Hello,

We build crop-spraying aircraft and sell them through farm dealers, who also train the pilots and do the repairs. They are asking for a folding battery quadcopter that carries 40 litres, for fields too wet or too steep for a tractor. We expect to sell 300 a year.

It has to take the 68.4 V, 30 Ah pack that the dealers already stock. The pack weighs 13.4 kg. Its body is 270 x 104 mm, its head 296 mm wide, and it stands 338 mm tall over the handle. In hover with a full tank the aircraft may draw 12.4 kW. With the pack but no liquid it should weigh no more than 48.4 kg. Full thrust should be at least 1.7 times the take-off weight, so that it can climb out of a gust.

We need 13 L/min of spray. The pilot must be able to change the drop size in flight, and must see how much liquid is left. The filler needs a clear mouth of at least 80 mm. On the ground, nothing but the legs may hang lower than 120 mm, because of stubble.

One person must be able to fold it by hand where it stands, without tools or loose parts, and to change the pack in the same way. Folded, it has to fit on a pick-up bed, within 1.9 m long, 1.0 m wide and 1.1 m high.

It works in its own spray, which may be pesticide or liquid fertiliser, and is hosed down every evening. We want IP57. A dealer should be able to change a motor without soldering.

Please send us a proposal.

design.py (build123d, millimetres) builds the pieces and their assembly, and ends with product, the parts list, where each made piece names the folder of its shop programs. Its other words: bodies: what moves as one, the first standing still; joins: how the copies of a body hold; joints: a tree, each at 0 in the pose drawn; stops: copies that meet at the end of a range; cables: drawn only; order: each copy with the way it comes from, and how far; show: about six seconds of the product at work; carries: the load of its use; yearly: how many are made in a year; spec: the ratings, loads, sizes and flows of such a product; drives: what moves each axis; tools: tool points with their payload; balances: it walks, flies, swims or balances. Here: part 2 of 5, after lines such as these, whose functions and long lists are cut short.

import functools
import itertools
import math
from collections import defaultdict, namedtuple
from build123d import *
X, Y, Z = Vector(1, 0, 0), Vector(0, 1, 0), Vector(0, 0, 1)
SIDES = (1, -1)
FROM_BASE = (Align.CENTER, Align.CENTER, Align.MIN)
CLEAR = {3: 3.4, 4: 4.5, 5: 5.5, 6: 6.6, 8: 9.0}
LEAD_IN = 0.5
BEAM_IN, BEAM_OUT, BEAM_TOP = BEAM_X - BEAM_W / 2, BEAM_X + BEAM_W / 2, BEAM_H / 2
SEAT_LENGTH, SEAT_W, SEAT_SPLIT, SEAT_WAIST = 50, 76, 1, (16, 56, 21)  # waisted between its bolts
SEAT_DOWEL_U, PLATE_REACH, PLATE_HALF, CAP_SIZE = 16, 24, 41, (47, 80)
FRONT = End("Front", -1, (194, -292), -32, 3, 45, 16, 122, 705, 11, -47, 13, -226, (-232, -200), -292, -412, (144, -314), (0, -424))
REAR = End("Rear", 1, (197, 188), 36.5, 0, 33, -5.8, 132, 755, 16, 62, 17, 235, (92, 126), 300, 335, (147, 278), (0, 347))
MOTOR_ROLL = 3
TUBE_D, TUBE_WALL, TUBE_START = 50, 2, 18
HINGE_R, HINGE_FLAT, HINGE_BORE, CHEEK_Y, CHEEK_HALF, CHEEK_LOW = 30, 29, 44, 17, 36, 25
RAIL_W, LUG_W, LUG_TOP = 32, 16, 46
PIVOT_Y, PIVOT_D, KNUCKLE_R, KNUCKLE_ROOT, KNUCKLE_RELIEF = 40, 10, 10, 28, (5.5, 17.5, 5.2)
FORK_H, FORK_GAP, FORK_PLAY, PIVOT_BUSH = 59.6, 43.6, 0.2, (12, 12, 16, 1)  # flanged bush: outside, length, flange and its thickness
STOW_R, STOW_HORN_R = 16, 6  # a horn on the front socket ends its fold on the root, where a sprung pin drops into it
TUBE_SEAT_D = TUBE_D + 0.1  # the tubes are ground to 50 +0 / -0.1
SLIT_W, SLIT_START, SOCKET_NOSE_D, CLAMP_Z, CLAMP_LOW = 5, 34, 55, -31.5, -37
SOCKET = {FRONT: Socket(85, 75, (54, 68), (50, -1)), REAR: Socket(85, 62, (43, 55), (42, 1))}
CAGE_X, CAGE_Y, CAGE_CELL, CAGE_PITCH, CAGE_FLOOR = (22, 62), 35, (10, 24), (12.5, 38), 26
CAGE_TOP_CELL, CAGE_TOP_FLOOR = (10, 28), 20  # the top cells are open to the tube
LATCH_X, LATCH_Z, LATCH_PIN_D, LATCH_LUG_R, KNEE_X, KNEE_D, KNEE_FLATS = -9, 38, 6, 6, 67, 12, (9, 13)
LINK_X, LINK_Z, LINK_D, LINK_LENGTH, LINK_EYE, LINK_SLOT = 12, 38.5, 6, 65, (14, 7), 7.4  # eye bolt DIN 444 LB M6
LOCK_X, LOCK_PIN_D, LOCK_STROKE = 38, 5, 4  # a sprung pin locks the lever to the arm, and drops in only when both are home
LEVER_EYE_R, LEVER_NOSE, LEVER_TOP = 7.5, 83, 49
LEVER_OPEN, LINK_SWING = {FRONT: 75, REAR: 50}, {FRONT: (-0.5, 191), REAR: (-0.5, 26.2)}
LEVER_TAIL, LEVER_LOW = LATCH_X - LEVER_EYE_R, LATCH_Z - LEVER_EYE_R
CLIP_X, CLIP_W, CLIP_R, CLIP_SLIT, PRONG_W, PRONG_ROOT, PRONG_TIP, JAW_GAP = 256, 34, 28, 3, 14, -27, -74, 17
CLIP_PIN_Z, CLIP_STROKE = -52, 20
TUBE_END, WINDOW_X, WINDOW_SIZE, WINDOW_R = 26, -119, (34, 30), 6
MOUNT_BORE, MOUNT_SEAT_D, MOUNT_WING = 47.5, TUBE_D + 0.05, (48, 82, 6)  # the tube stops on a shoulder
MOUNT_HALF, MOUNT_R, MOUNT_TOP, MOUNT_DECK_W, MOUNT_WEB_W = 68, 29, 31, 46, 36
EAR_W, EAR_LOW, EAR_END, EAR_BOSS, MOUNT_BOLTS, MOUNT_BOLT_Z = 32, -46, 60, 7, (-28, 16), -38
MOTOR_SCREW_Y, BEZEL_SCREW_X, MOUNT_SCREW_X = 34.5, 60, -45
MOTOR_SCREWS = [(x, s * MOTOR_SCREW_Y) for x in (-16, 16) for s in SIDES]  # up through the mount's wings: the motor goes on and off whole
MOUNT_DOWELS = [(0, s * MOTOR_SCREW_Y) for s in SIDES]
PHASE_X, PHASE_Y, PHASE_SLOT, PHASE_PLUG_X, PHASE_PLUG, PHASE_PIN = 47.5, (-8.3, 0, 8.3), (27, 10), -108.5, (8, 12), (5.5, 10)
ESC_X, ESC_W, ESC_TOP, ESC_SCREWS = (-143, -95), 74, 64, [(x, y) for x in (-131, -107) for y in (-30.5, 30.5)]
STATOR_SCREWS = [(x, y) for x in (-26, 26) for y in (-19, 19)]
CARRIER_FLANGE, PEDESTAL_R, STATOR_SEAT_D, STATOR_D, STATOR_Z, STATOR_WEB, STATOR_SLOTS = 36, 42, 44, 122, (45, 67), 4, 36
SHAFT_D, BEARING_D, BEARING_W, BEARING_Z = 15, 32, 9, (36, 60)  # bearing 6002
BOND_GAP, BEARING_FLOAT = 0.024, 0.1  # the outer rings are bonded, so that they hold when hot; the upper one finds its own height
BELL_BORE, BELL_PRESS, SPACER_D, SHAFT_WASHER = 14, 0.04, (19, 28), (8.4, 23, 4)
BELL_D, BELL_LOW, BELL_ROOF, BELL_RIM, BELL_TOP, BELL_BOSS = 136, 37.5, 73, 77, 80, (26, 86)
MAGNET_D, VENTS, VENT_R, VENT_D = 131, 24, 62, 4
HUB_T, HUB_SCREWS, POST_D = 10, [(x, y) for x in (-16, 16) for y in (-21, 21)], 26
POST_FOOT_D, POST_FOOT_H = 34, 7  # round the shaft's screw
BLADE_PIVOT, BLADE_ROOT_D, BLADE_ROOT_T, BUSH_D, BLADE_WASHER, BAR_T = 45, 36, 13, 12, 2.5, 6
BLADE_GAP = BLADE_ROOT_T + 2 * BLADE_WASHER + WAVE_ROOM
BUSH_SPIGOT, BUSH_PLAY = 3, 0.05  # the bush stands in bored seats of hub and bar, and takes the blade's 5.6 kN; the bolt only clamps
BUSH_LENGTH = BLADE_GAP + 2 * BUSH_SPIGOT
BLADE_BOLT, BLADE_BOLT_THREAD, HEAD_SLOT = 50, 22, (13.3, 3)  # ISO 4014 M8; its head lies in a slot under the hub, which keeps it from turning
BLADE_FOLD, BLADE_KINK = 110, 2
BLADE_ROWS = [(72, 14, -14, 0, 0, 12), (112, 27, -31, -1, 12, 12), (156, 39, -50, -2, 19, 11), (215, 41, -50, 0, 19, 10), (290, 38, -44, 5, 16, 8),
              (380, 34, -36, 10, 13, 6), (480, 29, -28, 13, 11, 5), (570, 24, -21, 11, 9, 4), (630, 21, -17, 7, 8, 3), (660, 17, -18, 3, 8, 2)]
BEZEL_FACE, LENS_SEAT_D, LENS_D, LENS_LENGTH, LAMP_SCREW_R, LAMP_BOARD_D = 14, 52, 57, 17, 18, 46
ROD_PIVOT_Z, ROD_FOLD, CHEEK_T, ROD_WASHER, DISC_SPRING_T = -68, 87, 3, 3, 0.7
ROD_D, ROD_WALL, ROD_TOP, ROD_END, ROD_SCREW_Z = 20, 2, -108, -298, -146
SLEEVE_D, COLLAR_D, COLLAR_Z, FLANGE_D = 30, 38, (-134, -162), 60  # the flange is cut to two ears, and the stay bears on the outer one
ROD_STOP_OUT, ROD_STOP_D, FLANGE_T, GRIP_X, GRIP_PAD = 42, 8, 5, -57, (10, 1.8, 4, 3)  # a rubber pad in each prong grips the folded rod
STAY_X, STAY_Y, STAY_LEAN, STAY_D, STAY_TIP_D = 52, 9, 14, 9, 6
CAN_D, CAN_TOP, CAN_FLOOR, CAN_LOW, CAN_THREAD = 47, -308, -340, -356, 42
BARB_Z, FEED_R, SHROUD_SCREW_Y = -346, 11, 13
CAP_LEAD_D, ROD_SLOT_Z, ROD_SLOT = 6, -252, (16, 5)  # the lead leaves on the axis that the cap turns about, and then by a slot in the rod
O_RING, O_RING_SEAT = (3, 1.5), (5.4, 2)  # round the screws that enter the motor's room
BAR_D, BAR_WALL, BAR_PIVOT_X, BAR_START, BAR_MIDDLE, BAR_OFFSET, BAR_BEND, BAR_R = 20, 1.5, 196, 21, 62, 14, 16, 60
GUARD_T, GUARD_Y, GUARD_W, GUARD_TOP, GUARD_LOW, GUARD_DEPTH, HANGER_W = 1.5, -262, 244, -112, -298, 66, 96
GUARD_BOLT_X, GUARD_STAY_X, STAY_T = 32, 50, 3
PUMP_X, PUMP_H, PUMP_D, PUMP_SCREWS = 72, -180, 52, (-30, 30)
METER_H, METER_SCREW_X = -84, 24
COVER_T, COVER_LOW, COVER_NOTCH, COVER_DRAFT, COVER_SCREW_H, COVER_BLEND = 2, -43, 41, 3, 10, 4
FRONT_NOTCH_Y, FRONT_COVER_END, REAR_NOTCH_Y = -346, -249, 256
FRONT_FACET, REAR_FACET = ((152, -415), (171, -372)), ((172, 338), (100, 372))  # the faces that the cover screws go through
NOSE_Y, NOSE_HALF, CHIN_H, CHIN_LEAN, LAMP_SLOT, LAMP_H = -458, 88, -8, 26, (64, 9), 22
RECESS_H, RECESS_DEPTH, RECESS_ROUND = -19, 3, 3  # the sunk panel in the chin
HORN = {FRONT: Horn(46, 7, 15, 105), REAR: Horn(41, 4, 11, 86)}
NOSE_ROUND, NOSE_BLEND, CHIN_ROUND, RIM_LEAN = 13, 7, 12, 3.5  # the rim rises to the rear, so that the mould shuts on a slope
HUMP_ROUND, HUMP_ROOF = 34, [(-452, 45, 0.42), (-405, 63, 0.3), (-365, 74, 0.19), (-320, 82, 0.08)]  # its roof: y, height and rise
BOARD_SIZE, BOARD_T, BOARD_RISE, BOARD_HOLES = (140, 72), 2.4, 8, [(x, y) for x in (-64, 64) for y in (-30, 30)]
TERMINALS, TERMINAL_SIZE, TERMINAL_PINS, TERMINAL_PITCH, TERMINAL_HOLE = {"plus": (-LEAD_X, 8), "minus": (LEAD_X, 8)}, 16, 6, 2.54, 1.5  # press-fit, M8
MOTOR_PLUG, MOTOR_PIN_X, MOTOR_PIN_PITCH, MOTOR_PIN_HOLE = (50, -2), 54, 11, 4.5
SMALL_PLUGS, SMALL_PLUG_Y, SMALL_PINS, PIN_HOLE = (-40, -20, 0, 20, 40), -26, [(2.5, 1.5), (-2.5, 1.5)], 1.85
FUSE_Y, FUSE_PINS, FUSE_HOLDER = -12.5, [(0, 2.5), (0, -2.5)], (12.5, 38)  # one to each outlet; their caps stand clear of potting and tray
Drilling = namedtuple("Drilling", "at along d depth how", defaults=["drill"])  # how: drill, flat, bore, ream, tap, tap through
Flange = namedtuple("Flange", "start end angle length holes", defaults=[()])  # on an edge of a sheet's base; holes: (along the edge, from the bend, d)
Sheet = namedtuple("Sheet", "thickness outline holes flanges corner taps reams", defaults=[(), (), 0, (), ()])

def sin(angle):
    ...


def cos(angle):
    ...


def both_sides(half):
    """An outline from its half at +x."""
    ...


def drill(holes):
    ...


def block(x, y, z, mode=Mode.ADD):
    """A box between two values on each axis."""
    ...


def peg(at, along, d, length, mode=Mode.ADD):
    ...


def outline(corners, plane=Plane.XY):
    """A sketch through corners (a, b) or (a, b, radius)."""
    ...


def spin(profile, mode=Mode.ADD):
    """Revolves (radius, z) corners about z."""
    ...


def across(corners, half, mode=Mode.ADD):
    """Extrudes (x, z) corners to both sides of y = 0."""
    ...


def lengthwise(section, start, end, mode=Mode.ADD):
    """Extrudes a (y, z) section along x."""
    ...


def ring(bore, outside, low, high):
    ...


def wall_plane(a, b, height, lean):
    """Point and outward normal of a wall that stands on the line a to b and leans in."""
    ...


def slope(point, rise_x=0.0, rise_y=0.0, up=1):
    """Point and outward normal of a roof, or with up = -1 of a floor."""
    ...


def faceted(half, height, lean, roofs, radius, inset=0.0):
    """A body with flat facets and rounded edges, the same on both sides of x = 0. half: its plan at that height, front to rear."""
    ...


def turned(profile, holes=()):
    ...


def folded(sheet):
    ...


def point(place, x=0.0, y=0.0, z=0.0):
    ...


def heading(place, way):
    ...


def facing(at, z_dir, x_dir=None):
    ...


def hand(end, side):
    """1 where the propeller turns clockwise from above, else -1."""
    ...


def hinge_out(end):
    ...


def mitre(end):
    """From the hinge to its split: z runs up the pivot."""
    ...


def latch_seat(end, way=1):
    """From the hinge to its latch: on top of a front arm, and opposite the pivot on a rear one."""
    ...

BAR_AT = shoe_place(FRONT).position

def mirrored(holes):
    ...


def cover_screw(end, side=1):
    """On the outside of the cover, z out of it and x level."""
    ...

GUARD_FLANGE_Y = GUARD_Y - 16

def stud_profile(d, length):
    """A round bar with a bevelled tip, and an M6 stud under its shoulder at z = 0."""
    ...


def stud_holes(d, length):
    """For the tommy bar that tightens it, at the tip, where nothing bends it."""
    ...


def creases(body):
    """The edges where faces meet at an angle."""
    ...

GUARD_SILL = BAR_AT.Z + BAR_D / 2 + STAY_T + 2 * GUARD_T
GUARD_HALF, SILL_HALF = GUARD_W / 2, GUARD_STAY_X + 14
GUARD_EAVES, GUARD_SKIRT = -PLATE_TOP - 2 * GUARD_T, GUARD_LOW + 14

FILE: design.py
GUARD_EDGE = [(SILL_HALF, GUARD_SILL), (SILL_HALF, GUARD_SILL + 3, 1), (SILL_HALF + 8, GUARD_SILL + 3, 2), (SILL_HALF + 26, GUARD_LOW, 8),
              (GUARD_HALF - 3, GUARD_LOW, 8), (GUARD_HALF - 3, GUARD_SKIRT, 1), (GUARD_HALF, GUARD_SKIRT),
              (GUARD_HALF, GUARD_TOP), (HANGER_W / 2, GUARD_TOP, 8), (HANGER_W / 2, GUARD_EAVES)]
PUMP_GUARD = Sheet(GUARD_T, both_sides(GUARD_EDGE),
                   mirrored([*((PUMP_X, PUMP_H + h, CLEAR[4]) for h in PUMP_SCREWS), (METER_SCREW_X, METER_H, CLEAR[4])]),
                   [Flange((GUARD_HALF, GUARD_SKIRT), (GUARD_HALF, GUARD_TOP), 90, GUARD_DEPTH),
                    Flange((-GUARD_HALF, GUARD_TOP), (-GUARD_HALF, GUARD_SKIRT), 90, GUARD_DEPTH),
                    Flange((HANGER_W / 2, GUARD_EAVES), (-HANGER_W / 2, GUARD_EAVES), -90, 24,
                           [(HANGER_W / 2 + s * GUARD_BOLT_X, GUARD_Y - GUARD_T - GUARD_FLANGE_Y, CLEAR[4]) for s in SIDES]),
                    Flange((-SILL_HALF, GUARD_SILL), (SILL_HALF, GUARD_SILL), -90, 24,
                           [(SILL_HALF + s * GUARD_STAY_X, GUARD_Y - GUARD_T - GUARD_FLANGE_Y, CLEAR[4]) for s in SIDES])])
STAY_ENDS = (Vector(GUARD_STAY_X, GUARD_FLANGE_Y), Vector(GUARD_STAY_X - 20, BAR_AT.Y - BAR_OFFSET))
STAY_SPAN = (STAY_ENDS[1] - STAY_ENDS[0]).length
GUARD_STAY = Sheet(STAY_T, [(-8, -7), (STAY_SPAN + 8, -7), (STAY_SPAN + 8, 7), (-8, 7)], [(0, 0, CLEAR[4]), (STAY_SPAN, 0, CLEAR[4])], corner=6)


def make_pump_guard():
    return folded(PUMP_GUARD)


def make_guard_stay():
    return folded(GUARD_STAY)


# ---------------------------------------------------------------- covers

COVER_FLOOR = slope((0, 0, COVER_LOW - 30), up=-1)
NOSE_EDGE, JAW_EDGE = ((-NOSE_HALF, NOSE_Y), (NOSE_HALF, NOSE_Y)), ((NOSE_HALF, NOSE_Y), FRONT_FACET[0])
NOSE_WALL = wall_plane(*NOSE_EDGE, COVER_LOW, COVER_DRAFT)
LAMP_PLACE = facing(Vector(0, NOSE_Y, COVER_LOW) + Vector(0, sin(COVER_DRAFT), cos(COVER_DRAFT)) * (LAMP_H - COVER_LOW), NOSE_WALL[1], X)
WING_ROOF = slope((0, NOSE_Y, 42), 0, 0.065)
FRONT_RIM = Plane(origin=(0, NOSE_Y, COVER_LOW), z_dir=(0, -sin(RIM_LEAN), cos(RIM_LEAN)))


def horns(end, inset, foot=30):
    """The bumps that house the antennas."""
    width, lean, radius, top = HORN[end]
    plan, ends = [(width / 2, -width / 2), (width / 2, width / 2)], [slope((0, 0, foot), up=-1), slope((0, 0, top))]
    return [Pos(s * end.horn[0], end.horn[1]) * faceted(plan, 45, lean, ends, radius, inset) for s in SIDES]


def roof_creases(body):
    """Where the horns and the hump rise from the rear cover's roof."""
    def blended(x, y, z):
        return z > COVER_NOTCH + 0.5 and (abs(x) < 120 or math.dist((abs(x), y), REAR.horn) < 0.6 * HORN[REAR].width)

    return [edge for edge in creases(body) if blended(*edge.center())]


def sunk(plane, inset):
    """A facet, moved in by a wall."""
    at, normal = plane
    return Plane(origin=at - normal * inset, z_dir=normal)


@functools.cache
def front_cover_body(inset):
    """The cover as if it were solid and ran on to the rear, or with inset the room in it. Every face opens toward the rear."""
    low = COVER_LOW - 30
    plan = outline(both_sides([(*JAW_EDGE[0], 70), (*FRONT_FACET[0], 26), (*FRONT_FACET[1], 30), (212, -350, 26), (221, -170, 26)]))
    chin = wall_plane((-1, NOSE_Y + 2), (1, NOSE_Y + 2), CHIN_H, -CHIN_LEAN)
    with BuildPart() as body:
        base = Face(plan.outer_wire().offset_2d((COVER_LOW - low) * sin(COVER_DRAFT) / cos(COVER_DRAFT) - inset / cos(COVER_DRAFT)))
        extrude(Pos(0, 0, low) * (base if base.normal_at().Z > 0 else -base), 140, taper=COVER_DRAFT)
        split(bisect_by=sunk(WING_ROOF, inset), keep=Keep.BOTTOM)
        fillet(max(body.faces(), key=lambda face: face.center().Z).edges(), NOSE_ROUND - inset)
        split(bisect_by=sunk(chin, inset), keep=Keep.BOTTOM)
        fillet([edge for edge in creases(body.part) if edge.bounding_box().max.Z > low + 1], CHIN_ROUND - inset)
        roofs = [slope((0, y, z), 0, rise) for y, z, rise in HUMP_ROOF]
        hump = faceted([(78, NOSE_Y + 9), (104, -372), (114, -170)], 44, 10, [slope((0, 0, -40), up=-1), *roofs], HUMP_ROUND, inset)
        add(hump.split(Plane.XY.offset(20)))
        add(faceted([(176, -282), (204, -190)], 30, COVER_DRAFT,
                    [slope((0, 0, 10), up=-1), slope((0, -246, 73), 0, 0.08), slope((196, -246, 54), -0.75, 0.08), slope((0, -275, 54), 0, 0.75)], 12,
                    inset))
        split(bisect_by=Plane.XZ.offset(-FRONT_COVER_END - 25), keep=Keep.TOP)
        fillet([edge for edge in creases(body.part) if edge.center().Z > 15 and edge.center().Y < FRONT_COVER_END + 24], NOSE_BLEND + inset)
        add(horns(FRONT, inset, 10))
        fillet([edge for edge in creases(body.part) if edge.center().Z > 15 and edge.center().Y < FRONT_COVER_END], NOSE_BLEND + inset)
        add(faceted([(98, -490), (53, -432)], RECESS_H, -15,
                    [slope((0, 0, COVER_LOW - 40), up=-1), slope((0, -448, RECESS_H), 0, -0.4), (chin[0] - chin[1] * RECESS_DEPTH, -chin[1])],
                    3, -inset), mode=Mode.SUBTRACT)
        fillet([edge for edge in creases(body.part) if edge.bounding_box().max.Z < 0 and edge.bounding_box().max.Z > low + 1], RECESS_ROUND - inset)
    return body.part


@functools.cache
def rear_cover_body(inset):
    with BuildPart() as body:
        add(faceted([(136, 203), (192, 244), (197, 294), *REAR_FACET], COVER_LOW, COVER_DRAFT, [COVER_FLOOR, slope((190, 290, 48), -0.05, -0.06)], 6,
                    inset))
        add(faceted([(120, 211), (112, 340), (84, 364)], 10, COVER_DRAFT,
                    [slope((0, 0, 10), up=-1), slope((0, 210, 84), 0, -0.1), slope((0, 290, 76), 0, -0.4), slope((116, 250, 64), -1.4, -0.1)], 10,
                    inset))
        add(horns(REAR, inset))
        if not inset:
            fillet(roof_creases(body.part), COVER_BLEND)
    return body.part


def cover_holes(end):
    return [Drilling(point(cover_screw(end, s), z=0.5), heading(cover_screw(end, s), -Z), CLEAR[4], COVER_T + 1) for s in SIDES]


def moulded_cover(body, notch_y):
    """Open below, and cut away where it lies over the frame."""
    with BuildPart() as shell:
        add(body(0))
        add(body(COVER_T), mode=Mode.SUBTRACT)
        split(bisect_by=Plane.XY.offset(COVER_LOW), keep=Keep.TOP)
        block((-BEAM_OUT - 20, BEAM_OUT + 20), (notch_y, 0), (COVER_LOW - 1, COVER_NOTCH), Mode.SUBTRACT)
    return shell.part


def lamp_window():
    with BuildPart() as window:
        with BuildSketch(Plane.XZ.offset(-NOSE_Y)):
            with Locations((0, LAMP_PLACE.position.Z)):
                SlotOverall(*LAMP_SLOT)
        extrude(amount=8, dir=Y)
    return window.part


def make_front_cover():
    with BuildPart() as shell:
        add(moulded_cover(front_cover_body, FRONT_NOTCH_Y))
        split(bisect_by=Plane.XZ.offset(-FRONT_COVER_END), keep=Keep.TOP)
        split(bisect_by=FRONT_RIM, keep=Keep.TOP)
        add(lamp_window(), mode=Mode.SUBTRACT)
        drill(cover_holes(FRONT))
    return shell.part


def make_rear_cover():
    with BuildPart() as shell:
        add(moulded_cover(rear_cover_body, REAR_NOTCH_Y))
        drill(cover_holes(REAR))
    return shell.part


def make_power_board():
    with BuildPart() as board:
        with BuildSketch():
            RectangleRounded(*BOARD_SIZE, 3)
            with Locations(*BOARD_HOLES):
                Circle(1.6, mode=Mode.SUBTRACT)
            with Locations(*TERMINALS.values()), GridLocations(TERMINAL_PITCH, TERMINAL_PITCH, TERMINAL_PINS, TERMINAL_PINS):
                Circle(TERMINAL_HOLE / 2, mode=Mode.SUBTRACT)
            with Locations((0, MOTOR_PLUG[1])), GridLocations(2 * MOTOR_PIN_X, MOTOR_PIN_PITCH, 2, 2):
                Circle(MOTOR_PIN_HOLE / 2, mode=Mode.SUBTRACT)
            with Locations(*((x, SMALL_PLUG_Y) for x in SMALL_PLUGS)), Locations(*SMALL_PINS):
                Circle(PIN_HOLE / 2, mode=Mode.SUBTRACT)
            with Locations(*((x, FUSE_Y) for x in SMALL_PLUGS)), Locations(*FUSE_PINS):
                Circle(PIN_HOLE / 2, mode=Mode.SUBTRACT)
        extrude(amount=BOARD_T)
    return board.part


# ---------------------------------------------------------------- arm hinge

def hinge_section(end, way=1):
    """The extrusion that an end's roots and sockets are cut from; way: the side of its pivot."""
    reach = PIVOT_Y + (STOW_R + STOW_HORN_R if end is FRONT else KNUCKLE_R) + 1
    with BuildSketch() as section:
        Circle(HINGE_R)
        Rectangle(2 * HINGE_FLAT, 2 * HINGE_R, mode=Mode.INTERSECT)
        Rectangle(2 * CHEEK_Y, -CLAMP_LOW, align=(Align.CENTER, Align.MAX))
        Rectangle(LUG_W, LUG_TOP, rotation=0 if end is FRONT else way * 90, align=(Align.CENTER, Align.MIN))
        with Locations((way * (CHEEK_Y + reach) / 2, 0)):
            Rectangle(reach - CHEEK_Y, 2 * CHEEK_HALF)
        if end is REAR:
            Rectangle(2 * CHEEK_Y, CHEEK_HALF, align=(Align.CENTER, Align.MIN))
        Circle(HINGE_BORE / 2, mode=Mode.SUBTRACT)
    return section.sketch


def knuckle_plan(way, flank):
    """Seen down the pivot, on a piece that lies along way * x: the split, a relief, and the eye; flank: how it runs back to the body."""
    depth, start, r = KNUCKLE_RELIEF
    far, low = 3 * LUG_TOP, PIVOT_Y - KNUCKLE_R
    corners = [(far, -far), (0, -far), (0, start), (depth, start + 1.5, r), (depth, low, r), (-KNUCKLE_R, low, KNUCKLE_R), *flank]
    return outline([(way * x, *rest) for x, *rest in [*corners, (far, corners[-1][1])]])


def turned_over(end, x, z):
    """A corner in the plane of the pivot, as the hinge sees it."""
    at = point(mitre(end), x, 0, z)
    return at.X, at.Z


def beside(corners, start, mode=Mode.SUBTRACT):
    """Extrudes (x, z) corners from y = start out past the pivot."""
    extrude(outline(corners, Plane.XZ.offset(-start)), 2 * PIVOT_Y, dir=Y, mode=mode)


def handed(holes, way):
    return [h._replace(at=Vector(*(Vector(h.at).X, way * Vector(h.at).Y, Vector(h.at).Z)),
                       along=Vector(h.along.X, way * h.along.Y, h.along.Z)) for h in holes]


def hole_in(place, at, along, *size):
    return Drilling(point(place, *at), heading(place, along), *size)


def spigot_end(end):
    return -end.head - SEAT_LENGTH

STOW_ANGLE = 180 + math.degrees(math.asin((PIVOT_Y - HINGE_FLAT - STOW_HORN_R) / STOW_R))  # where the horn meets the root
STOW_PIN = (STOW_R * cos(STOW_ANGLE), STOW_R * sin(STOW_ANGLE))
STOW_HORN = (STOW_R * cos(STOW_ANGLE - FRONT.fold), PIVOT_Y + STOW_R * sin(STOW_ANGLE - FRONT.fold))


def root_holes(end, way=1):
    stow = [hole_in(mitre(end), (STOW_PIN[0], PIVOT_Y + STOW_PIN[1], FORK_H / 2), -Z, 8, (FORK_H - FORK_GAP) / 2, "tap through")]
    return handed([hole_in(mitre(end), (0, PIVOT_Y, FORK_H / 2), -Z, PIVOT_D, FORK_H, "ream"), *(stow if end is FRONT else []),
                   hole_in(latch_seat(end), (LATCH_X, LUG_W / 2, LATCH_Z), -Y, LATCH_PIN_D, LUG_W, "ream"),
                   Drilling((SEAT_DOWEL_U - hinge_out(end), 0, -TUBE_D / 2), Z, 5.1, 5)], way)


def lever_heel(end):
    """The top of the root's lug; the lever's tail meets its ramp when the lever is open."""
    top, ramp = LATCH_Z + LATCH_LUG_R, LEVER_OPEN[end] - 15
    crest = LATCH_X - LATCH_LUG_R * sin(ramp / 2) / cos(ramp / 2)
    return [(2 * LUG_TOP, top), (crest, top, LATCH_LUG_R), (crest - (top - HINGE_R) * cos(ramp) / sin(ramp), HINGE_R, 5.2)]


def hinge_root(end, way=1):
    tail, far = spigot_end(end), 2 * LUG_TOP
    with BuildPart() as root:
        lengthwise(hinge_section(end), -end.head, 2 * KNUCKLE_R)
        flank = [(-KNUCKLE_R, PIVOT_Y + KNUCKLE_R, KNUCKLE_R), (KNUCKLE_ROOT - 8, PIVOT_Y + KNUCKLE_R, 8), (KNUCKLE_ROOT, HINGE_FLAT, 5.2)]
        extrude(mitre(end) * knuckle_plan(-1, flank), far, both=True, mode=Mode.INTERSECT)
        for s in SIDES:  # the ears' outer faces lie square to the pivot
            heel = turned_over(end, -KNUCKLE_ROOT, s * FORK_H / 2)
            beside([turned_over(end, far, s * FORK_H / 2), (*heel, 9), (-far, heel[1]), (-far, s * far), (far, s * far)], CHEEK_Y)
        beside([turned_over(end, x * far, z * FORK_GAP / 2) for x, z in ((1, 1), (-1, 1), (-1, -1), (1, -1))], HINGE_FLAT)
        extrude(latch_seat(end) * outline([*lever_heel(end), (-far, HINGE_R), (-far, far), (far, far)], Plane.XZ), LUG_W / 2, both=True,
                mode=Mode.SUBTRACT)
        across([(-end.head, -HINGE_R), (14 - end.head, -HINGE_R, 8.2), (22 - end.head, CLAMP_LOW), (22 - end.head, -far), (-end.head, -far)], CHEEK_Y,
               Mode.SUBTRACT)
        spigot = [(HINGE_BORE / 2, -end.head), (HINGE_BORE / 2, tail + LEAD_IN), (HINGE_BORE / 2 + LEAD_IN, tail),
                  (TUBE_D / 2 - LEAD_IN, tail), (TUBE_D / 2, tail + LEAD_IN), (TUBE_D / 2, -end.head)]
        add(Rot(0, 90, 0) * turned(spigot))
        drill(root_holes(end))
        if way < 0:
            mirror(about=Plane.XZ, mode=Mode.REPLACE)
    return root.part


def make_front_left_root():
    return hinge_root(FRONT, hand(FRONT, 1))


def make_front_right_root():
    return hinge_root(FRONT, hand(FRONT, -1))


def make_rear_left_root():
    return hinge_root(REAR, hand(REAR, 1))


def make_rear_right_root():
    return hinge_root(REAR, hand(REAR, -1))


TONGUE_H = FORK_GAP - FORK_PLAY - 2 * PIVOT_BUSH[3]
KEEPER_X, KEEPER_FLOOR = (LOCK_X - 9, LOCK_X + 7), LINK_Z - LINK_EYE[0] / 2 - 0.1  # the lug for the lock's pin; the eye lies on this floor
HORN_FOOT_R, LUG_RELIEF = 5.2, 1  # a rear lug rises as it leaves the open lever


def tube_screw(end, way=1):
    """Where the head of the screw bears that clocks the tube, and the way it looks."""
    x, s = SOCKET[end].tube_screw
    return Vector(x, way * s * (HINGE_FLAT if end is FRONT else CAGE_Y), 0), way * s * Y


def socket_holes(end, way=1):
    (at, out), thread_ = tube_screw(end), (2 * CHEEK_Y, "tap through") if end is FRONT else (2 * CHEEK_Y - 2, "tap")
    stow = [hole_in(mitre(end), (*STOW_HORN, TONGUE_H / 2), -Z, LOCK_PIN_D + 0.2, 6)]
    return handed([hole_in(mitre(end), (0, PIVOT_Y, TONGUE_H / 2), -Z, PIVOT_BUSH[0], TONGUE_H, "ream"), *(stow if end is FRONT else []),
                   hole_in(latch_seat(end), (LOCK_X, -LUG_W / 2, LATCH_Z), Y, LOCK_PIN_D + 0.5, LUG_W),
                   *(h for x in SOCKET[end].clamp_screws for h in (Drilling((x, -CHEEK_Y, CLAMP_Z), Y, CLEAR[5], CHEEK_Y),
                                                                   Drilling((x, -CHEEK_Y, CLAMP_Z), Y, 5, *thread_))),
                   Drilling(at, -out, 4, abs(at.Y) - TUBE_D / 2 + 1, "tap through")], way)


def keeper():
    """What is cut from the latch's lug: it leaves the horns, whose face is struck from the lever's pivot, and a lug for the lock."""
    r, far = math.hypot(LINK_X - LATCH_X, LINK_Z - LATCH_Z) - LINK_D / 2, 3 * LUG_TOP
    with BuildSketch() as room:
        add(outline([(LATCH_X, far), (LATCH_X, KEEPER_FLOOR), (KEEPER_X[0], KEEPER_FLOOR, HORN_FOOT_R), (KEEPER_X[0], LUG_TOP, 5), (KEEPER_X[1], LUG_TOP, 6),
                     (KEEPER_X[1], HINGE_R, 5.5), (far, HINGE_R), (far, far)]))
        with Locations((LATCH_X, LATCH_Z)):
            Circle(r, mode=Mode.SUBTRACT)
        fillet(room.vertices().sort_by_distance((LATCH_X + r, KEEPER_FLOOR))[0], HORN_FOOT_R)
    return Plane.XZ * room.sketch


def socket_flank(end):
    if end is REAR:
        return [(-KNUCKLE_R, PIVOT_Y + KNUCKLE_R, KNUCKLE_R), (6, PIVOT_Y + KNUCKLE_R, 10), (CAGE_X[0], CAGE_Y, 6)]
    return [(-KNUCKLE_R, PIVOT_Y + KNUCKLE_R, KNUCKLE_R), (STOW_HORN[0], PIVOT_Y + KNUCKLE_R), (KNUCKLE_ROOT, HINGE_FLAT, 6)]


def socket_plan(end):
    with BuildSketch() as plan:
        add(knuckle_plan(1, socket_flank(end)))
        if end is FRONT:
            x, y = STOW_HORN
            out = Vector(KNUCKLE_ROOT - 4, HINGE_FLAT + 3)
            add(Face(Wire.make_convex_hull([Edge.make_circle(KNUCKLE_R, Plane((0, PIVOT_Y, 0))), Edge.make_circle(STOW_HORN_R, Plane((x, y, 0))),
                                            Edge.make_line(out, out - X * 9)])))
    return plan.sketch


def arm_socket(end, way=1):
    (length, nose, _, _), far, r = SOCKET[end], 3 * LUG_TOP, TUBE_SEAT_D / 2
    with BuildPart() as socket:
        lengthwise(hinge_section(end), -2 * KNUCKLE_R, length)
        extrude(mitre(end) * socket_plan(end), far, both=True, mode=Mode.INTERSECT)
        for s in SIDES:  # the tongue's faces lie square to the pivot
            rib = turned_over(end, CAGE_X[0], s * TONGUE_H / 2)
            corners = [(*rib, 6.2), (rib[0], s * far)] if end is REAR else [turned_over(end, far, s * TONGUE_H / 2), (far, s * far)]
            beside([turned_over(end, -far, s * TONGUE_H / 2), *corners, (-far, s * far)], HINGE_FLAT)
            if end is FRONT:
                beside([(-far, s * CHEEK_LOW), (far, s * CHEEK_LOW), (far, s * far), (-far, s * far)], CHEEK_Y)
        if end is FRONT:  # the rear arm passes under here
            across([(-far, -HINGE_R), (SLIT_START + 4, -HINGE_R, 8.2), (SLIT_START + 12, CLAMP_LOW), (SLIT_START + 12, -far), (-far, -far)], CHEEK_Y,
                   Mode.SUBTRACT)
        extrude(latch_seat(end) * keeper(), LUG_W / 2, both=True, mode=Mode.SUBTRACT)
        add(latch_seat(end) * Solid.make_box(far, LINK_SLOT, far, Plane((-KNUCKLE_R, -LINK_SLOT / 2, KEEPER_FLOOR))), mode=Mode.SUBTRACT)
        bore = [(0, TUBE_START), (r, TUBE_START), (r, length - LEAD_IN), (r + LEAD_IN, length), (0, length)]
        for room in (bore, ring(SOCKET_NOSE_D, 2 * far, nose, length)):
            add(Rot(0, 90, 0) * turned(room), mode=Mode.SUBTRACT)
        with BuildSketch(Plane.XY.offset(CLAMP_LOW)):
            with Locations((length, 0)):
                SlotOverall(2 * (length - SLIT_START), SLIT_W)
        extrude(amount=-CLAMP_LOW - HINGE_BORE / 2, mode=Mode.SUBTRACT)
        if end is REAR:
            block((-far, far), (-HINGE_FLAT, -far), (LUG_W / 2 - LUG_RELIEF, LUG_W), Mode.SUBTRACT)
            with BuildSketch(Plane.XZ.offset(-CAGE_FLOOR)):
                with Locations((sum(CAGE_X) / 2, 0)), GridLocations(*CAGE_PITCH, 3, 2):
                    RectangleRounded(*CAGE_CELL, 3.5)
            extrude(amount=CAGE_Y, dir=Y, mode=Mode.SUBTRACT)
            with BuildSketch(Plane.XY.offset(CAGE_TOP_FLOOR)):
                with Locations((sum(CAGE_X) / 2, 0)), GridLocations(CAGE_PITCH[0], 1, 3, 1):
                    RectangleRounded(*CAGE_TOP_CELL, 3.5)
            extrude(amount=CHEEK_HALF, mode=Mode.SUBTRACT)
        drill(socket_holes(end))
        if way < 0:
            mirror(about=Plane.XZ, mode=Mode.REPLACE)
    return socket.part


def make_front_left_socket():
    return arm_socket(FRONT, hand(FRONT, 1))


def make_front_right_socket():
    return arm_socket(FRONT, hand(FRONT, -1))


def make_rear_left_socket():
    return arm_socket(REAR, hand(REAR, 1))


def make_rear_right_socket():
    return arm_socket(REAR, hand(REAR, -1))


LEVER_HOLES = [*(Drilling((x, RAIL_W / 2, LATCH_Z), -Y, d, RAIL_W, "ream") for x, d in ((LATCH_X, LATCH_PIN_D), (KNEE_X, KNEE_D))),
               Drilling((LOCK_X, RAIL_W / 2, LATCH_Z), -Y, 8, (RAIL_W - LUG_W) / 2, "tap through")]
LEVER_WINDOWS = [(LOCK_X + 2, 18), (KNEE_X - 1, 24)]  # the eye bolt's tip swings through the outer one


def make_latch_lever():
    """A channel, whose cheeks cover the ends of the cross pin."""
    fork = LUG_W / 2 + FORK_PLAY
    with BuildPart() as lever:
        across([(LEVER_TAIL, LEVER_LOW, LEVER_EYE_R), (LEVER_NOSE - 7, LEVER_LOW, 6), (LEVER_NOSE, LEVER_TOP - 6, 3), (LEVER_NOSE, LEVER_TOP, 2),
                (LEVER_TAIL, LEVER_TOP, 6)], RAIL_W / 2)
        block((LEVER_TAIL, LEVER_NOSE), (-fork, fork), (HINGE_R, LUG_TOP), Mode.SUBTRACT)
        with BuildSketch(Plane.XY.offset(LUG_TOP)):
            for x, length in LEVER_WINDOWS:
                with Locations((x, 0)):
                    RectangleRounded(length, 13, 3.5)
        extrude(amount=LEVER_TOP - LUG_TOP, mode=Mode.SUBTRACT)
        drill(LEVER_HOLES)
    return lever.part


KNEE_R = KNEE_D / 2 - 0.02
KNEE_PROFILE = [(0, -RAIL_W / 2), (KNEE_R - LEAD_IN, -RAIL_W / 2), (KNEE_R, LEAD_IN - RAIL_W / 2), (KNEE_R, RAIL_W / 2 - LEAD_IN),
                (KNEE_R - LEAD_IN, RAIL_W / 2), (0, RAIL_W / 2)]
KNEE_HOLES = [Drilling((KNEE_FLATS[0] / 2, 0, 0), -X, LINK_D + 0.4, KNEE_FLATS[0])]


def make_knee_pin():
    """The eye bolt passes through it along x, with a nut on each flat."""
    flats, width = KNEE_FLATS
    with BuildPart() as pin:
        spin(KNEE_PROFILE)
        for s in SIDES:
            block((s * flats / 2, s * KNEE_D), (-KNEE_D, KNEE_D), (-width / 2, width / 2), Mode.SUBTRACT)
        drill(KNEE_HOLES)
    return pin.part


LINK_SPAN = math.hypot(KNEE_X - LINK_X, LATCH_Z - LINK_Z)
LINK_SLOPE = math.degrees(math.atan2(LINK_Z - LATCH_Z, KNEE_X - LINK_X))
LINK_PLACE = Pos(LINK_X, 0, LINK_Z) * Rot(0, LINK_SLOPE, 0)


def make_arm_tube(end):
    with BuildPart() as tube:
        add(Rot(0, 90, 0) * turned(ring(TUBE_D - 2 * TUBE_WALL, TUBE_D, TUBE_START, end.reach + TUBE_END)))
        with BuildSketch():
            with Locations((end.reach + WINDOW_X, 0)):
                RectangleRounded(*WINDOW_SIZE, WINDOW_R)
        extrude(amount=TUBE_D, mode=Mode.SUBTRACT)
        for way in SIDES:  # one hole for a left arm, and one for a right
            drill([hole_in(Rot(way * MOTOR_ROLL, 0, 0), tube_screw(end, way)[0], -tube_screw(end, way)[1], 4.1, CAGE_Y - HINGE_BORE / 2 + 1)])
        drill([Drilling((end.reach + MOUNT_SCREW_X, TUBE_D, 0), -Y, 4.1, 2 * TUBE_D)])
    return tube.part


CLIP_HOLES = [Drilling((CLIP_W / 2, 0, CLIP_PIN_Z), -X, 8, (CLIP_W - JAW_GAP) / 2 + 1, "tap through"),
              Drilling((CLIP_W / 2, 0, CLIP_PIN_Z), -X, LOCK_PIN_D + 0.3, CLIP_W)]


def make_arm_clip():
    """A slit ring with a fork. Its band passes between the prongs."""
    gap, half = JAW_GAP / 2, CLIP_W / 2
    with BuildPart() as clip:
        with BuildSketch(Plane.YZ) as section:
            Circle(CLIP_R)
            Rectangle(PRONG_W, -PRONG_TIP, align=(Align.CENTER, Align.MAX))
            fillet(section.vertices().filter_by_position(Axis.Y, -CLIP_R, -CLIP_R / 2), 5.2)
        extrude(amount=half, both=True)
        across(both_sides([(gap + 1.5, PRONG_TIP), (gap, PRONG_TIP + 8), (gap, PRONG_ROOT, 4.2)]), CLIP_R, Mode.SUBTRACT)
        for s in SIDES:
            across([(s * half, CLIP_PIN_Z - 7), (s * (half - 3.5), PRONG_TIP), (s * half, PRONG_TIP)], CLIP_R, Mode.SUBTRACT)
        peg((-half, 0, 0), X, TUBE_D, CLIP_W, Mode.SUBTRACT)
        block((-half, half), (-CLIP_SLIT / 2, CLIP_SLIT / 2), (0, CLIP_R), Mode.SUBTRACT)
        drill(CLIP_HOLES)
    return clip.part


# ---------------------------------------------------------------- motor mount and lamp

def mount_section():
    with BuildSketch() as section:
        Circle(MOUNT_R)
        Rectangle(MOUNT_WEB_W, MOUNT_TOP, align=(Align.CENTER, Align.MIN))
        with Locations((0, MOUNT_TOP - MOUNT_WING[2])):
            Rectangle(MOUNT_WING[1], MOUNT_WING[2] + 0.5, align=(Align.CENTER, Align.MIN))
        Rectangle(EAR_W, -EAR_LOW, align=(Align.CENTER, Align.MAX))
        Circle(MOUNT_BORE / 2, mode=Mode.SUBTRACT)
    return section.sketch


def mount_seat(mouth, shoulder):
    """The bore for the tube or the lamp bezel, from its lead-in to its shoulder."""
    r = MOUNT_SEAT_D / 2
    return [(r + LEAD_IN, mouth), (r, mouth - math.copysign(LEAD_IN, mouth)), (r, shoulder), (MOUNT_BORE / 2, shoulder)]


BEZEL_SPIGOT, BEZEL_COLLAR = 14, 7
MOUNT_SEATS = [mount_seat(-MOUNT_HALF, TUBE_END), mount_seat(MOUNT_HALF, MOUNT_HALF - BEZEL_SPIGOT - 1)]
STAY_PLACE = Pos(STAY_X, STAY_Y, EAR_LOW + 2) * Rot(0, 180 + STAY_LEAN, 0) * Rot(0, 0, 90)
STAY_SLOPE = sin(STAY_LEAN) / cos(STAY_LEAN)
MOUNT_HOLES = [*(Drilling((x, y, MOUNT_TOP), -Z, CLEAR[5], MOUNT_WING[2]) for x, y in MOTOR_SCREWS),
               *(Drilling((x, y, MOUNT_TOP), -Z, 4, MOUNT_WING[2], "ream") for x, y in MOUNT_DOWELS),
               *(Drilling((x, EAR_W / 2, MOUNT_BOLT_Z), -Y, CLEAR[5], EAR_W) for x in MOUNT_BOLTS),
               *(Drilling((BEZEL_SCREW_X, s * MOUNT_R, 0), -s * Y, CLEAR[3], MOUNT_R - TUBE_D / 2 + 1) for s in SIDES),
               *(Drilling((MOUNT_SCREW_X, s * MOUNT_R, 0), -s * Y, 4, MOUNT_R - TUBE_D / 2 + 1, "tap through") for s in SIDES),
               Drilling(STAY_PLACE.position, heading(STAY_PLACE, -Z), 6, 11, "tap")]


def phase_slot(low, high, grow=0, mode=Mode.SUBTRACT):
    with BuildSketch(Plane.XY.offset(low)) as slot:
        with Locations((PHASE_X, 0)):
            SlotOverall(PHASE_SLOT[0] + grow, PHASE_SLOT[1] + grow, rotation=90)
    extrude(slot.sketch, high - low, mode=mode)


def make_motor_mount():
    stay_z, (wing, span, wing_t), deck = STAY_PLACE.position.Z, MOUNT_WING, MOUNT_DECK_W / 2
    ears = [(x + s * EAR_BOSS, *corner) for x in MOUNT_BOLTS for s in (-1, 1) for corner in ((-MOUNT_R, 5.5), (EAR_LOW, 4))[::-s]]
    with BuildPart() as mount:
        lengthwise(mount_section(), -MOUNT_HALF, MOUNT_HALF)
        across([(-MOUNT_HALF, MOUNT_TOP), (-MOUNT_HALF, -MOUNT_R), *ears, (STAY_X - 9, -MOUNT_R, 5.5),
                (STAY_X - 9, stay_z + 9 * STAY_SLOPE, 1), (EAR_END, stay_z - (EAR_END - STAY_X) * STAY_SLOPE, 1),
                (EAR_END, -MOUNT_R, 5.5), (MOUNT_HALF, -MOUNT_R), (MOUNT_HALF, MOUNT_TOP)], span / 2, Mode.INTERSECT)
        for a, b in itertools.product(SIDES, SIDES):
            corners = [(a * wing / 2, b * deck, 4.5), (a * MOUNT_HALF, b * deck), (a * MOUNT_HALF, b * span), (a * wing / 2, b * span)]
            extrude(outline(corners, Plane.XY.offset(MOUNT_TOP)), wing_t, dir=-Z, mode=Mode.SUBTRACT)
        phase_slot(0, MOUNT_TOP)
        block((-MOUNT_HALF, MOUNT_HALF), (-SLIT_W / 2, SLIT_W / 2), (EAR_LOW, 0), Mode.SUBTRACT)
        for seat in MOUNT_SEATS:
            add(Rot(0, 90, 0) * turned([*seat, (MOUNT_BORE / 2, seat[0][1])]), mode=Mode.SUBTRACT)
        drill(MOUNT_HOLES)
    return mount.part


SHELL_WALL, SHELL_TOP, SHELL_BOSS = 2.5, -1, -4


def shell_outside(inset=0.0):
    half, long = ESC_W / 2, (ESC_X[1] - ESC_X[0]) / 2
    faces = [slope((0, 0, -30), up=-1), slope((half - 13, 0, -30), 1, up=-1), slope((0, 0, 20))]
    with BuildPart() as shell:
        add(Pos(sum(ESC_X) / 2, 0) * Rot(0, 0, 90) * faceted([(half, -long), (half, long)], SHELL_TOP, -4, faces, 4, inset))
        split(bisect_by=Plane.XY.offset(SHELL_TOP), keep=Keep.BOTTOM)
        for x, y in ESC_SCREWS:
            well = turned([(0, -31), (4.4 + inset, -31), (4 + inset, SHELL_BOSS + 2 * inset), (0, SHELL_BOSS + 2 * inset)])
            add(Pos(x, y) * well, mode=Mode.SUBTRACT)
    return shell.part


def make_controller_shell():
    with BuildPart() as shell:
        add(shell_outside())
        add(shell_outside(SHELL_WALL), mode=Mode.SUBTRACT)
        peg((ESC_X[0] - 1, 0, 0), X, TUBE_D, ESC_X[1] - ESC_X[0] + 2, Mode.SUBTRACT)
        drill(Drilling((x, y, SHELL_TOP), -Z, CLEAR[4], 10) for x, y in ESC_SCREWS)
    return shell.part


# The bezel's back is closed but for the lead's seal, so that it and the glued lens shut the board in
LAMP_LEAD_D, BEZEL_WEB, SOLDER_ROOM_D = 5, (5, 10), 16
BEZEL_PROFILE = [(LAMP_LEAD_D / 2, BEZEL_WEB[0]), (21, BEZEL_WEB[0]), (21, -BEZEL_SPIGOT), (24.4, -BEZEL_SPIGOT), (24.9, -BEZEL_SPIGOT + LEAD_IN),
                 (24.9, 0), (LENS_D / 2, 0), (LENS_D / 2, BEZEL_COLLAR), (LENS_SEAT_D / 2 - 0.05, BEZEL_COLLAR),
                 (LENS_SEAT_D / 2 - 0.05, BEZEL_FACE - LEAD_IN), (LENS_SEAT_D / 2 - 0.55, BEZEL_FACE), (SOLDER_ROOM_D / 2, BEZEL_FACE),
                 (SOLDER_ROOM_D / 2, BEZEL_WEB[1]), (LAMP_LEAD_D / 2, BEZEL_WEB[1])]
BEZEL_HOLES = [*(Drilling((0, s * 24.9, BEZEL_SCREW_X - MOUNT_HALF), -s * Y, 3, 5, "tap through") for s in SIDES),
               *(Drilling((s * LAMP_SCREW_R, 0, BEZEL_FACE), -Z, 3, 6, "tap") for s in SIDES)]


def make_lamp_bezel():
    return turned(BEZEL_PROFILE, BEZEL_HOLES)


LENS_PARTING = 3  # the gate lies on the rim here, clear of the bezel


def lens_outside():
    r, rim = LENS_D / 2, LENS_LENGTH - 1
    return turned([(0, 0), (r - 0.05, 0), (r, LENS_PARTING), (r - 0.4, rim, 1.5), (r - 3, rim), (r - 3.6, rim - 0.8), (0, LENS_LENGTH)])


def make_lamp_lens():
    seat = BEZEL_FACE - BEZEL_COLLAR
    with BuildPart() as lens:
        add(lens_outside())
        spin([(0, 0), (LENS_SEAT_D / 2 + 0.06, 0), (LENS_SEAT_D / 2 - 0.02, seat), (LENS_SEAT_D / 2 - 0.2, LENS_LENGTH - 4.2, 1),
              (0, LENS_LENGTH - 2.3)], Mode.SUBTRACT)
    return lens.part


LAMP_BOARD_T = 1.6


def make_lamp_board():
    return turned([(0, 0), (LAMP_BOARD_D / 2, 0), (LAMP_BOARD_D / 2, LAMP_BOARD_T), (0, LAMP_BOARD_T)],
                  [Drilling((s * LAMP_SCREW_R, 0, 0), Z, 3.2, LAMP_BOARD_T) for s in SIDES])


# ---------------------------------------------------------------- motor and propeller

CARRIER_TOP = BEARING_Z[1] + BEARING_W
SEAT_R, RACE_R = STATOR_SEAT_D / 2 - 0.015, (BEARING_D + BOND_GAP) / 2
CARRIER_PROFILE = [(RACE_R + LEAD_IN, MOUNT_TOP), (44, MOUNT_TOP), (47, CARRIER_FLANGE - 2), (63, CARRIER_FLANGE - 2), (63, CARRIER_FLANGE),
                   (PEDESTAL_R, CARRIER_FLANGE), (PEDESTAL_R, STATOR_Z[0]), (SEAT_R, STATOR_Z[0]),
                   (SEAT_R, CARRIER_TOP - 1.5), (SEAT_R - LEAD_IN, CARRIER_TOP), (RACE_R + LEAD_IN, CARRIER_TOP), (RACE_R, CARRIER_TOP - LEAD_IN),
                   (RACE_R, BEARING_Z[1] - BEARING_FLOAT), (RACE_R - 2, BEARING_Z[1] - BEARING_FLOAT),
                   (RACE_R - 2, BEARING_Z[0] + BEARING_W), (RACE_R, BEARING_Z[0] + BEARING_W), (RACE_R, MOUNT_TOP + LEAD_IN)]
CARRIER_HOLES = [*(Drilling((x, y, STATOR_Z[0]), -Z, 5, STATOR_Z[0] - MOUNT_TOP, "tap through") for x, y in (*STATOR_SCREWS, *MOTOR_SCREWS)),
                 *(Drilling((x, y, STATOR_Z[0]), -Z, 4.1, STATOR_Z[0] - MOUNT_TOP) for x, y in MOUNT_DOWELS),
                 *(Drilling((s * 32, 0, STATOR_Z[0]), -Z, 16, STATOR_Z[0] - MOUNT_TOP - 3, "flat") for s in SIDES),
                 *(Drilling((55 * cos(a), 55 * sin(a), CARRIER_FLANGE), -Z, 9, 2) for a in range(45, 330, 30))]
BELL_PROFILE = [(MAGNET_D / 2 + 0.55, BELL_LOW), (BELL_D / 2 - LEAD_IN, BELL_LOW), (BELL_D / 2, BELL_LOW + LEAD_IN), (BELL_D / 2, BELL_RIM - 4),
                (BELL_D / 2 - 3, BELL_RIM - 1), (58, BELL_RIM - 1), (57, BELL_RIM), (36, BELL_RIM), (33, BELL_TOP),
                (BELL_BOSS[0] / 2 - 0.02, BELL_TOP),
                (BELL_BOSS[0] / 2 - 0.02, BELL_BOSS[1] - LEAD_IN), (BELL_BOSS[0] / 2 - 0.52, BELL_BOSS[1]), (BELL_BORE / 2, BELL_BOSS[1]),
                (BELL_BORE / 2, BELL_ROOF + LEAD_IN), (BELL_BORE / 2 + LEAD_IN, BELL_ROOF), (MAGNET_D / 2 - 1, BELL_ROOF),
                (MAGNET_D / 2 - 1, STATOR_Z[1] + 1), (MAGNET_D / 2 + 0.05, STATOR_Z[1] + 1), (MAGNET_D / 2 + 0.05, BELL_LOW + LEAD_IN)]
BELL_HOLES = [*(Drilling((x, y, BELL_TOP), -Z, 6, BELL_TOP - BELL_ROOF, "tap through") for x, y in HUB_SCREWS),
              *(Drilling((VENT_R * cos(a), VENT_R * sin(a), BELL_RIM - 1), -Z, VENT_D, BELL_RIM - 1 - BELL_ROOF)
                for a in range(0, 360, 360 // VENTS))]
SHAFT_TOP, SHAFT_STEP, SHAFT_SCREW = BELL_BOSS[1] - 0.5, BELL_ROOF - 0.5, 25
JOURNAL_R, BELL_SEAT_R = SHAFT_D / 2 + 0.003, (BELL_BORE + BELL_PRESS) / 2  # k5 in the bearings
SHAFT_PROFILE = [(0, BEARING_Z[0] - 3), (9, BEARING_Z[0] - 3), (9.5, BEARING_Z[0] - 2.5), (9.5, BEARING_Z[0]), (JOURNAL_R, BEARING_Z[0]),
                 (JOURNAL_R, SHAFT_STEP - 2), (BELL_SEAT_R, SHAFT_STEP), (BELL_SEAT_R, SHAFT_TOP - LEAD_IN),
                 (BELL_SEAT_R - LEAD_IN, SHAFT_TOP), (0, SHAFT_TOP)]
SHAFT_HOLES = [Drilling((0, 0, SHAFT_TOP), -Z, 8, 23, "tap")]
LONG_SPACER = ring(SHAFT_D + 0.1, SPACER_D[0], BEARING_Z[0] + BEARING_W, BEARING_Z[1])
SHORT_SPACER = [(SHAFT_D / 2 + 0.05, CARRIER_TOP), (SPACER_D[0] / 2, CARRIER_TOP), (SPACER_D[0] / 2, CARRIER_TOP + 1), (SPACER_D[1] / 2, BELL_ROOF - 1),
                (SPACER_D[1] / 2, BELL_ROOF), (SHAFT_D / 2 + 0.05, BELL_ROOF)]
BUSH_R, BUSH_EDGE = (BUSH_D - BUSH_PLAY) / 2, 0.3
BLADE_BUSH = [(4.1, 0), (BUSH_R - BUSH_EDGE, 0), (BUSH_R, BUSH_EDGE), (BUSH_R, BUSH_LENGTH - BUSH_EDGE), (BUSH_R - BUSH_EDGE, BUSH_LENGTH),
              (4.1, BUSH_LENGTH)]


def make_stator_carrier():
    with BuildPart() as carrier:
        spin(CARRIER_PROFILE)
        phase_slot(MOUNT_TOP, CARRIER_FLANGE)
        drill(CARRIER_HOLES)
    return carrier.part


def make_motor_bell():
    return turned(BELL_PROFILE, BELL_HOLES)


def make_motor_shaft():
    return turned(SHAFT_PROFILE, SHAFT_HOLES)


def make_long_spacer():
    return turned(LONG_SPACER)


def make_short_spacer():
    return turned(SHORT_SPACER)


def make_blade_bush():
    return turned(BLADE_BUSH)


HUB_TOP = BELL_TOP + HUB_T
POST_TOP = HUB_TOP + BLADE_GAP
BLADE_Z = HUB_TOP + BLADE_WASHER + BLADE_ROOT_T / 2
SHAFT_SCREW_Z = BELL_BOSS[1] + SHAFT_WASHER[2]
HUB_ROOM = [(SHAFT_WASHER[1] + 1, SHAFT_SCREW_Z + 0.5), (14, SHAFT_SCREW_Z + 8.5)]  # over the shaft's washer and screw: diameter and roof
HUB_HOLES = [*(Drilling((x, y, HUB_TOP), -Z, CLEAR[6], HUB_T) for x, y in HUB_SCREWS),
             *(Drilling((s * BLADE_PIVOT, 0, HUB_TOP), -Z, *size) for size in ((BUSH_D, BUSH_SPIGOT, "bore"), (8.2, HUB_T)) for s in SIDES),
             *(Drilling((0, 0, BELL_TOP), Z, d, roof - BELL_TOP, "flat") for d, roof in HUB_ROOM),
             Drilling((0, 0, POST_TOP), -Z, 6, POST_TOP - HUB_ROOM[1][1], "tap through")]
HUB_BAR_HOLES = [*(Drilling((s * BLADE_PIVOT, 0, 0), Z, *size) for size in ((BUSH_D, BUSH_SPIGOT, "bore"), (8.2, BAR_T)) for s in SIDES),
                 Drilling((0, 0, 0), Z, CLEAR[6], BAR_T)]


def make_hub_base():
    with BuildPart() as hub:
        with BuildSketch(Plane.XY.offset(BELL_TOP)) as plan:
            SlotCenterToCenter(2 * BLADE_PIVOT, BLADE_ROOT_D - 4)
            RectangleRounded(48, 58, 8)
            fillet([v for v in plan.vertices() if abs(abs(v.X) - 24) < 0.01 and abs(v.Y) < 17], 4.5)
        extrude(amount=HUB_T)
        peg((0, 0, HUB_TOP), Z, POST_D, BLADE_GAP)
        peg((0, 0, HUB_TOP), Z, POST_FOOT_D, POST_FOOT_H)
        spin([(0, BELL_TOP), (BELL_BOSS[0] / 2 + LEAD_IN, BELL_TOP), (BELL_BOSS[0] / 2, BELL_TOP + LEAD_IN),
              (BELL_BOSS[0] / 2, BELL_BOSS[1] + LEAD_IN), (0, BELL_BOSS[1] + LEAD_IN)], Mode.SUBTRACT)
        with BuildSketch(Plane.XY.offset(BELL_TOP)):
            with Locations((-BLADE_PIVOT, 0), (BLADE_PIVOT, 0)):
                RectangleRounded(17, HEAD_SLOT[0], 3.2)
        extrude(amount=HEAD_SLOT[1], mode=Mode.SUBTRACT)
        drill(HUB_HOLES)
    return hub.part


def make_hub_bar():
    with BuildPart() as bar:
        with BuildSketch() as plan:
            Rectangle(2 * BLADE_PIVOT, 24)
            with Locations((-BLADE_PIVOT, 0), (BLADE_PIVOT, 0)):
                Circle(BLADE_ROOT_D / 2)
            fillet([v for v in plan.vertices() if abs(abs(v.Y) - 12) < 0.01], 12)
        extrude(amount=BAR_T)
        drill(HUB_BAR_HOLES)
    return bar.part

def aerofoil(radius, lead, trail, height, pitch, thickness):
    chord = (lead - trail) / cos(pitch)
    place = Pos(radius - BLADE_PIVOT, (lead + trail) / 2, height) * Rot(pitch, 0, 0)
    shares = (1, 0.85, 0.65, 0.42, 0.22, 0.08, 0.02)
    half = [thickness * 1.3 * math.sqrt(t) * (1 - t) + 0.4 * t for t in shares]
    camber = [0.12 * max(chord - 28, 0) * t * (1 - t) for t in shares]
    upper, lower = ([point(place, 0, chord * (0.5 - t), c + s * h) for t, h, c in zip(shares, half, camber)] for s in SIDES)
    points = [*upper, point(place, 0, chord / 2), *lower[::-1]]
    return Face(Wire([Edge.make_spline(points, parameters=list(range(len(points)))), Edge.make_line(lower[0], upper[0])]))


@functools.cache
def make_anticlockwise_blade():
    with BuildPart() as blade:
        for rows in (BLADE_ROWS[:BLADE_KINK + 1], BLADE_ROWS[BLADE_KINK:]):
            loft([aerofoil(*row) for row in rows])
        with BuildSketch():
            Circle(BLADE_ROOT_D / 2)
            Polygon((0, -15), (37, -15), (40, -8), (40, 8), (37, 15), (0, 15), align=None)
            Circle(BUSH_D / 2 + 0.05, mode=Mode.SUBTRACT)
        extrude(amount=BLADE_ROOT_T / 2, both=True)
    return blade.part


def make_clockwise_blade():
    with BuildPart() as blade:
        add(make_anticlockwise_blade())
        mirror(about=Plane.XZ, mode=Mode.REPLACE)
    return blade.part


# ---------------------------------------------------------------- drop rod and atomizer

ROD_STOP = Vector(-sin(ROD_FOLD), 0, -cos(ROD_FOLD)) * ROD_STOP_OUT + Vector(-cos(ROD_FOLD), 0,
        sin(ROD_FOLD)) * (SLEEVE_D + ROD_STOP_D) / 2 + Z * ROD_PIVOT_Z
GRIP_Z = ROD_PIVOT_Z - 7
# A strip along the mount, a neck round the pivot, and a fork: its upper prong carries the stop, its lower one the pad.
ROD_CHEEK = Sheet(CHEEK_T, [(23, -32, 4), (-35, -32, 4), (-38, -44, 2), (-50, -44, 6), (-50, -58, 6), (-27, -58, 3), (-27, -67, 3),
                            (GRIP_X - 7, GRIP_Z + 7, 6.5),
                            (GRIP_X - 7, GRIP_Z - 7, 6.5), (-14, -80, 10), (12, -80, 12), (12, -48, 4), (23, -45, 4)],
                  [*((x, MOUNT_BOLT_Z, CLEAR[5]) for x in MOUNT_BOLTS), (0, ROD_PIVOT_Z, 6.2), (ROD_STOP.X, ROD_STOP.Z, CLEAR[5]),
                   (GRIP_X, GRIP_Z, GRIP_PAD[2])])
STAY_LENGTH = round((STAY_PLACE.position.Z - COLLAR_Z[1] - FLANGE_T - STAY_TIP_D / 2 * sin(STAY_LEAN)) / cos(STAY_LEAN), 1)
KNUCKLE_FLAT, KNUCKLE_CORE = EAR_W / 2 - ROD_WASHER, (17, ROD_PIVOT_Z - 12)
KNUCKLE_PROFILE = [(0, ROD_PIVOT_Z + 11), (13, ROD_PIVOT_Z + 11), (16, ROD_PIVOT_Z + 8), (16, ROD_PIVOT_Z - 10), (SLEEVE_D / 2, ROD_PIVOT_Z - 11),
                   (SLEEVE_D / 2, COLLAR_Z[0]), (COLLAR_D / 2 - 1, COLLAR_Z[0]), (COLLAR_D / 2, COLLAR_Z[0] - 1),
                   (COLLAR_D / 2, COLLAR_Z[1] + FLANGE_T), (FLANGE_D / 2, COLLAR_Z[1] + FLANGE_T), (FLANGE_D / 2, COLLAR_Z[1]),
                   (ROD_D / 2 + 0.55, COLLAR_Z[1]),
                   (ROD_D / 2 + 0.05, COLLAR_Z[1] + LEAD_IN), (ROD_D / 2 + 0.05, ROD_TOP), (KNUCKLE_CORE[0] / 2, ROD_TOP),
                   (KNUCKLE_CORE[0] / 2, KNUCKLE_CORE[1]), (0, KNUCKLE_CORE[1])]
KNUCKLE_HOLES = [Drilling((0, KNUCKLE_FLAT, ROD_PIVOT_Z), -Y, 6.1, 2 * KNUCKLE_FLAT),
                 *(Drilling((0, s * COLLAR_D / 2, ROD_SCREW_Z), -s * Y, 4, (COLLAR_D - ROD_D) / 2 + 1, "tap through") for s in SIDES)]


def make_rod_cheek():
    return folded(ROD_CHEEK)


def make_rod_knuckle():
    with BuildPart() as knuckle_:
        spin(KNUCKLE_PROFILE)
        for s in SIDES:
            block((-16, 16), (s * KNUCKLE_FLAT, s * 16), (ROD_PIVOT_Z - 14, ROD_PIVOT_Z + 11), Mode.SUBTRACT)
            block((-FLANGE_D, FLANGE_D), (s * (COLLAR_D / 2 + 0.5), s * FLANGE_D), COLLAR_Z, Mode.SUBTRACT)
        drill(KNUCKLE_HOLES)
    return knuckle_.part


def make_rod_stay():
    return turned(stud_profile(STAY_D, STAY_LENGTH), stud_holes(STAY_D, STAY_LENGTH))


CAN_R, THREAD_R = CAN_D / 2, CAN_THREAD / 2
CAP_NECK = CAN_TOP + 32
ATOMIZER_CAP = [(ROD_D / 2 + 0.55, CAP_NECK), (12.5, CAP_NECK), (13.5, CAP_NECK - 5), (CAN_R - 1.5, CAN_TOP + 12), (CAN_R, CAN_TOP + 8),
                (CAN_R, CAN_TOP), (THREAD_R - 0.8, CAN_TOP), (THREAD_R - 0.8, CAN_TOP - 2), (THREAD_R, CAN_TOP - 2),
                (THREAD_R, CAN_TOP - 6.2), (THREAD_R - 0.8, CAN_TOP - 7), (18.6, CAN_TOP - 7), (18.6, ROD_END - 3), (CAP_LEAD_D / 2, ROD_END - 3),
                (CAP_LEAD_D / 2, ROD_END), (ROD_D / 2 + 0.05, ROD_END), (ROD_D / 2 + 0.05, CAP_NECK - LEAD_IN)]
ATOMIZER_CAN = [(THREAD_R, CAN_TOP), (CAN_R + 1, CAN_TOP), (CAN_R + 1, CAN_TOP - 3), (CAN_R, CAN_TOP - 4), (CAN_R, CAN_LOW + 5),
                (CAN_R + 3, CAN_LOW + 4), (CAN_R + 3, CAN_LOW + 1), (CAN_R + 2, CAN_LOW), (6.5, CAN_LOW), (6, CAN_LOW + LEAD_IN),
                (6, CAN_LOW + 4), (3.5, CAN_LOW + 4), (3.5, CAN_FLOOR), (THREAD_R - 0.55, CAN_FLOOR), (THREAD_R - 0.55, CAN_TOP - 9),
                (THREAD_R, CAN_TOP - 9)]
CAN_HOLES = [Drilling((CAN_R, 0, BARB_Z), -X, 4, CAN_R - FEED_R + 4), Drilling((CAN_R, 0, BARB_Z), -X, 6, 6, "tap"),
             Drilling((FEED_R, 0, CAN_LOW), Z, 4, BARB_Z - CAN_LOW - 0.5),
             *(Drilling((0, s * SHROUD_SCREW_Y, CAN_LOW), Z, *size) for s in SIDES for size in ((CLEAR[3], CAN_FLOOR - CAN_LOW), O_RING_SEAT))]


def make_atomizer_cap():
    return turned(ATOMIZER_CAP)


def make_atomizer_can():
    d, depth = O_RING_SEAT
    with BuildPart() as can:
        spin(ATOMIZER_CAN)
        drill(CAN_HOLES)
        with Locations(*((0, s * SHROUD_SCREW_Y, CAN_LOW + depth) for s in SIDES)):
            Cone(d / 2, 0, 0.3 * d, align=FROM_BASE, mode=Mode.SUBTRACT)  # the drill's point
    return can.part
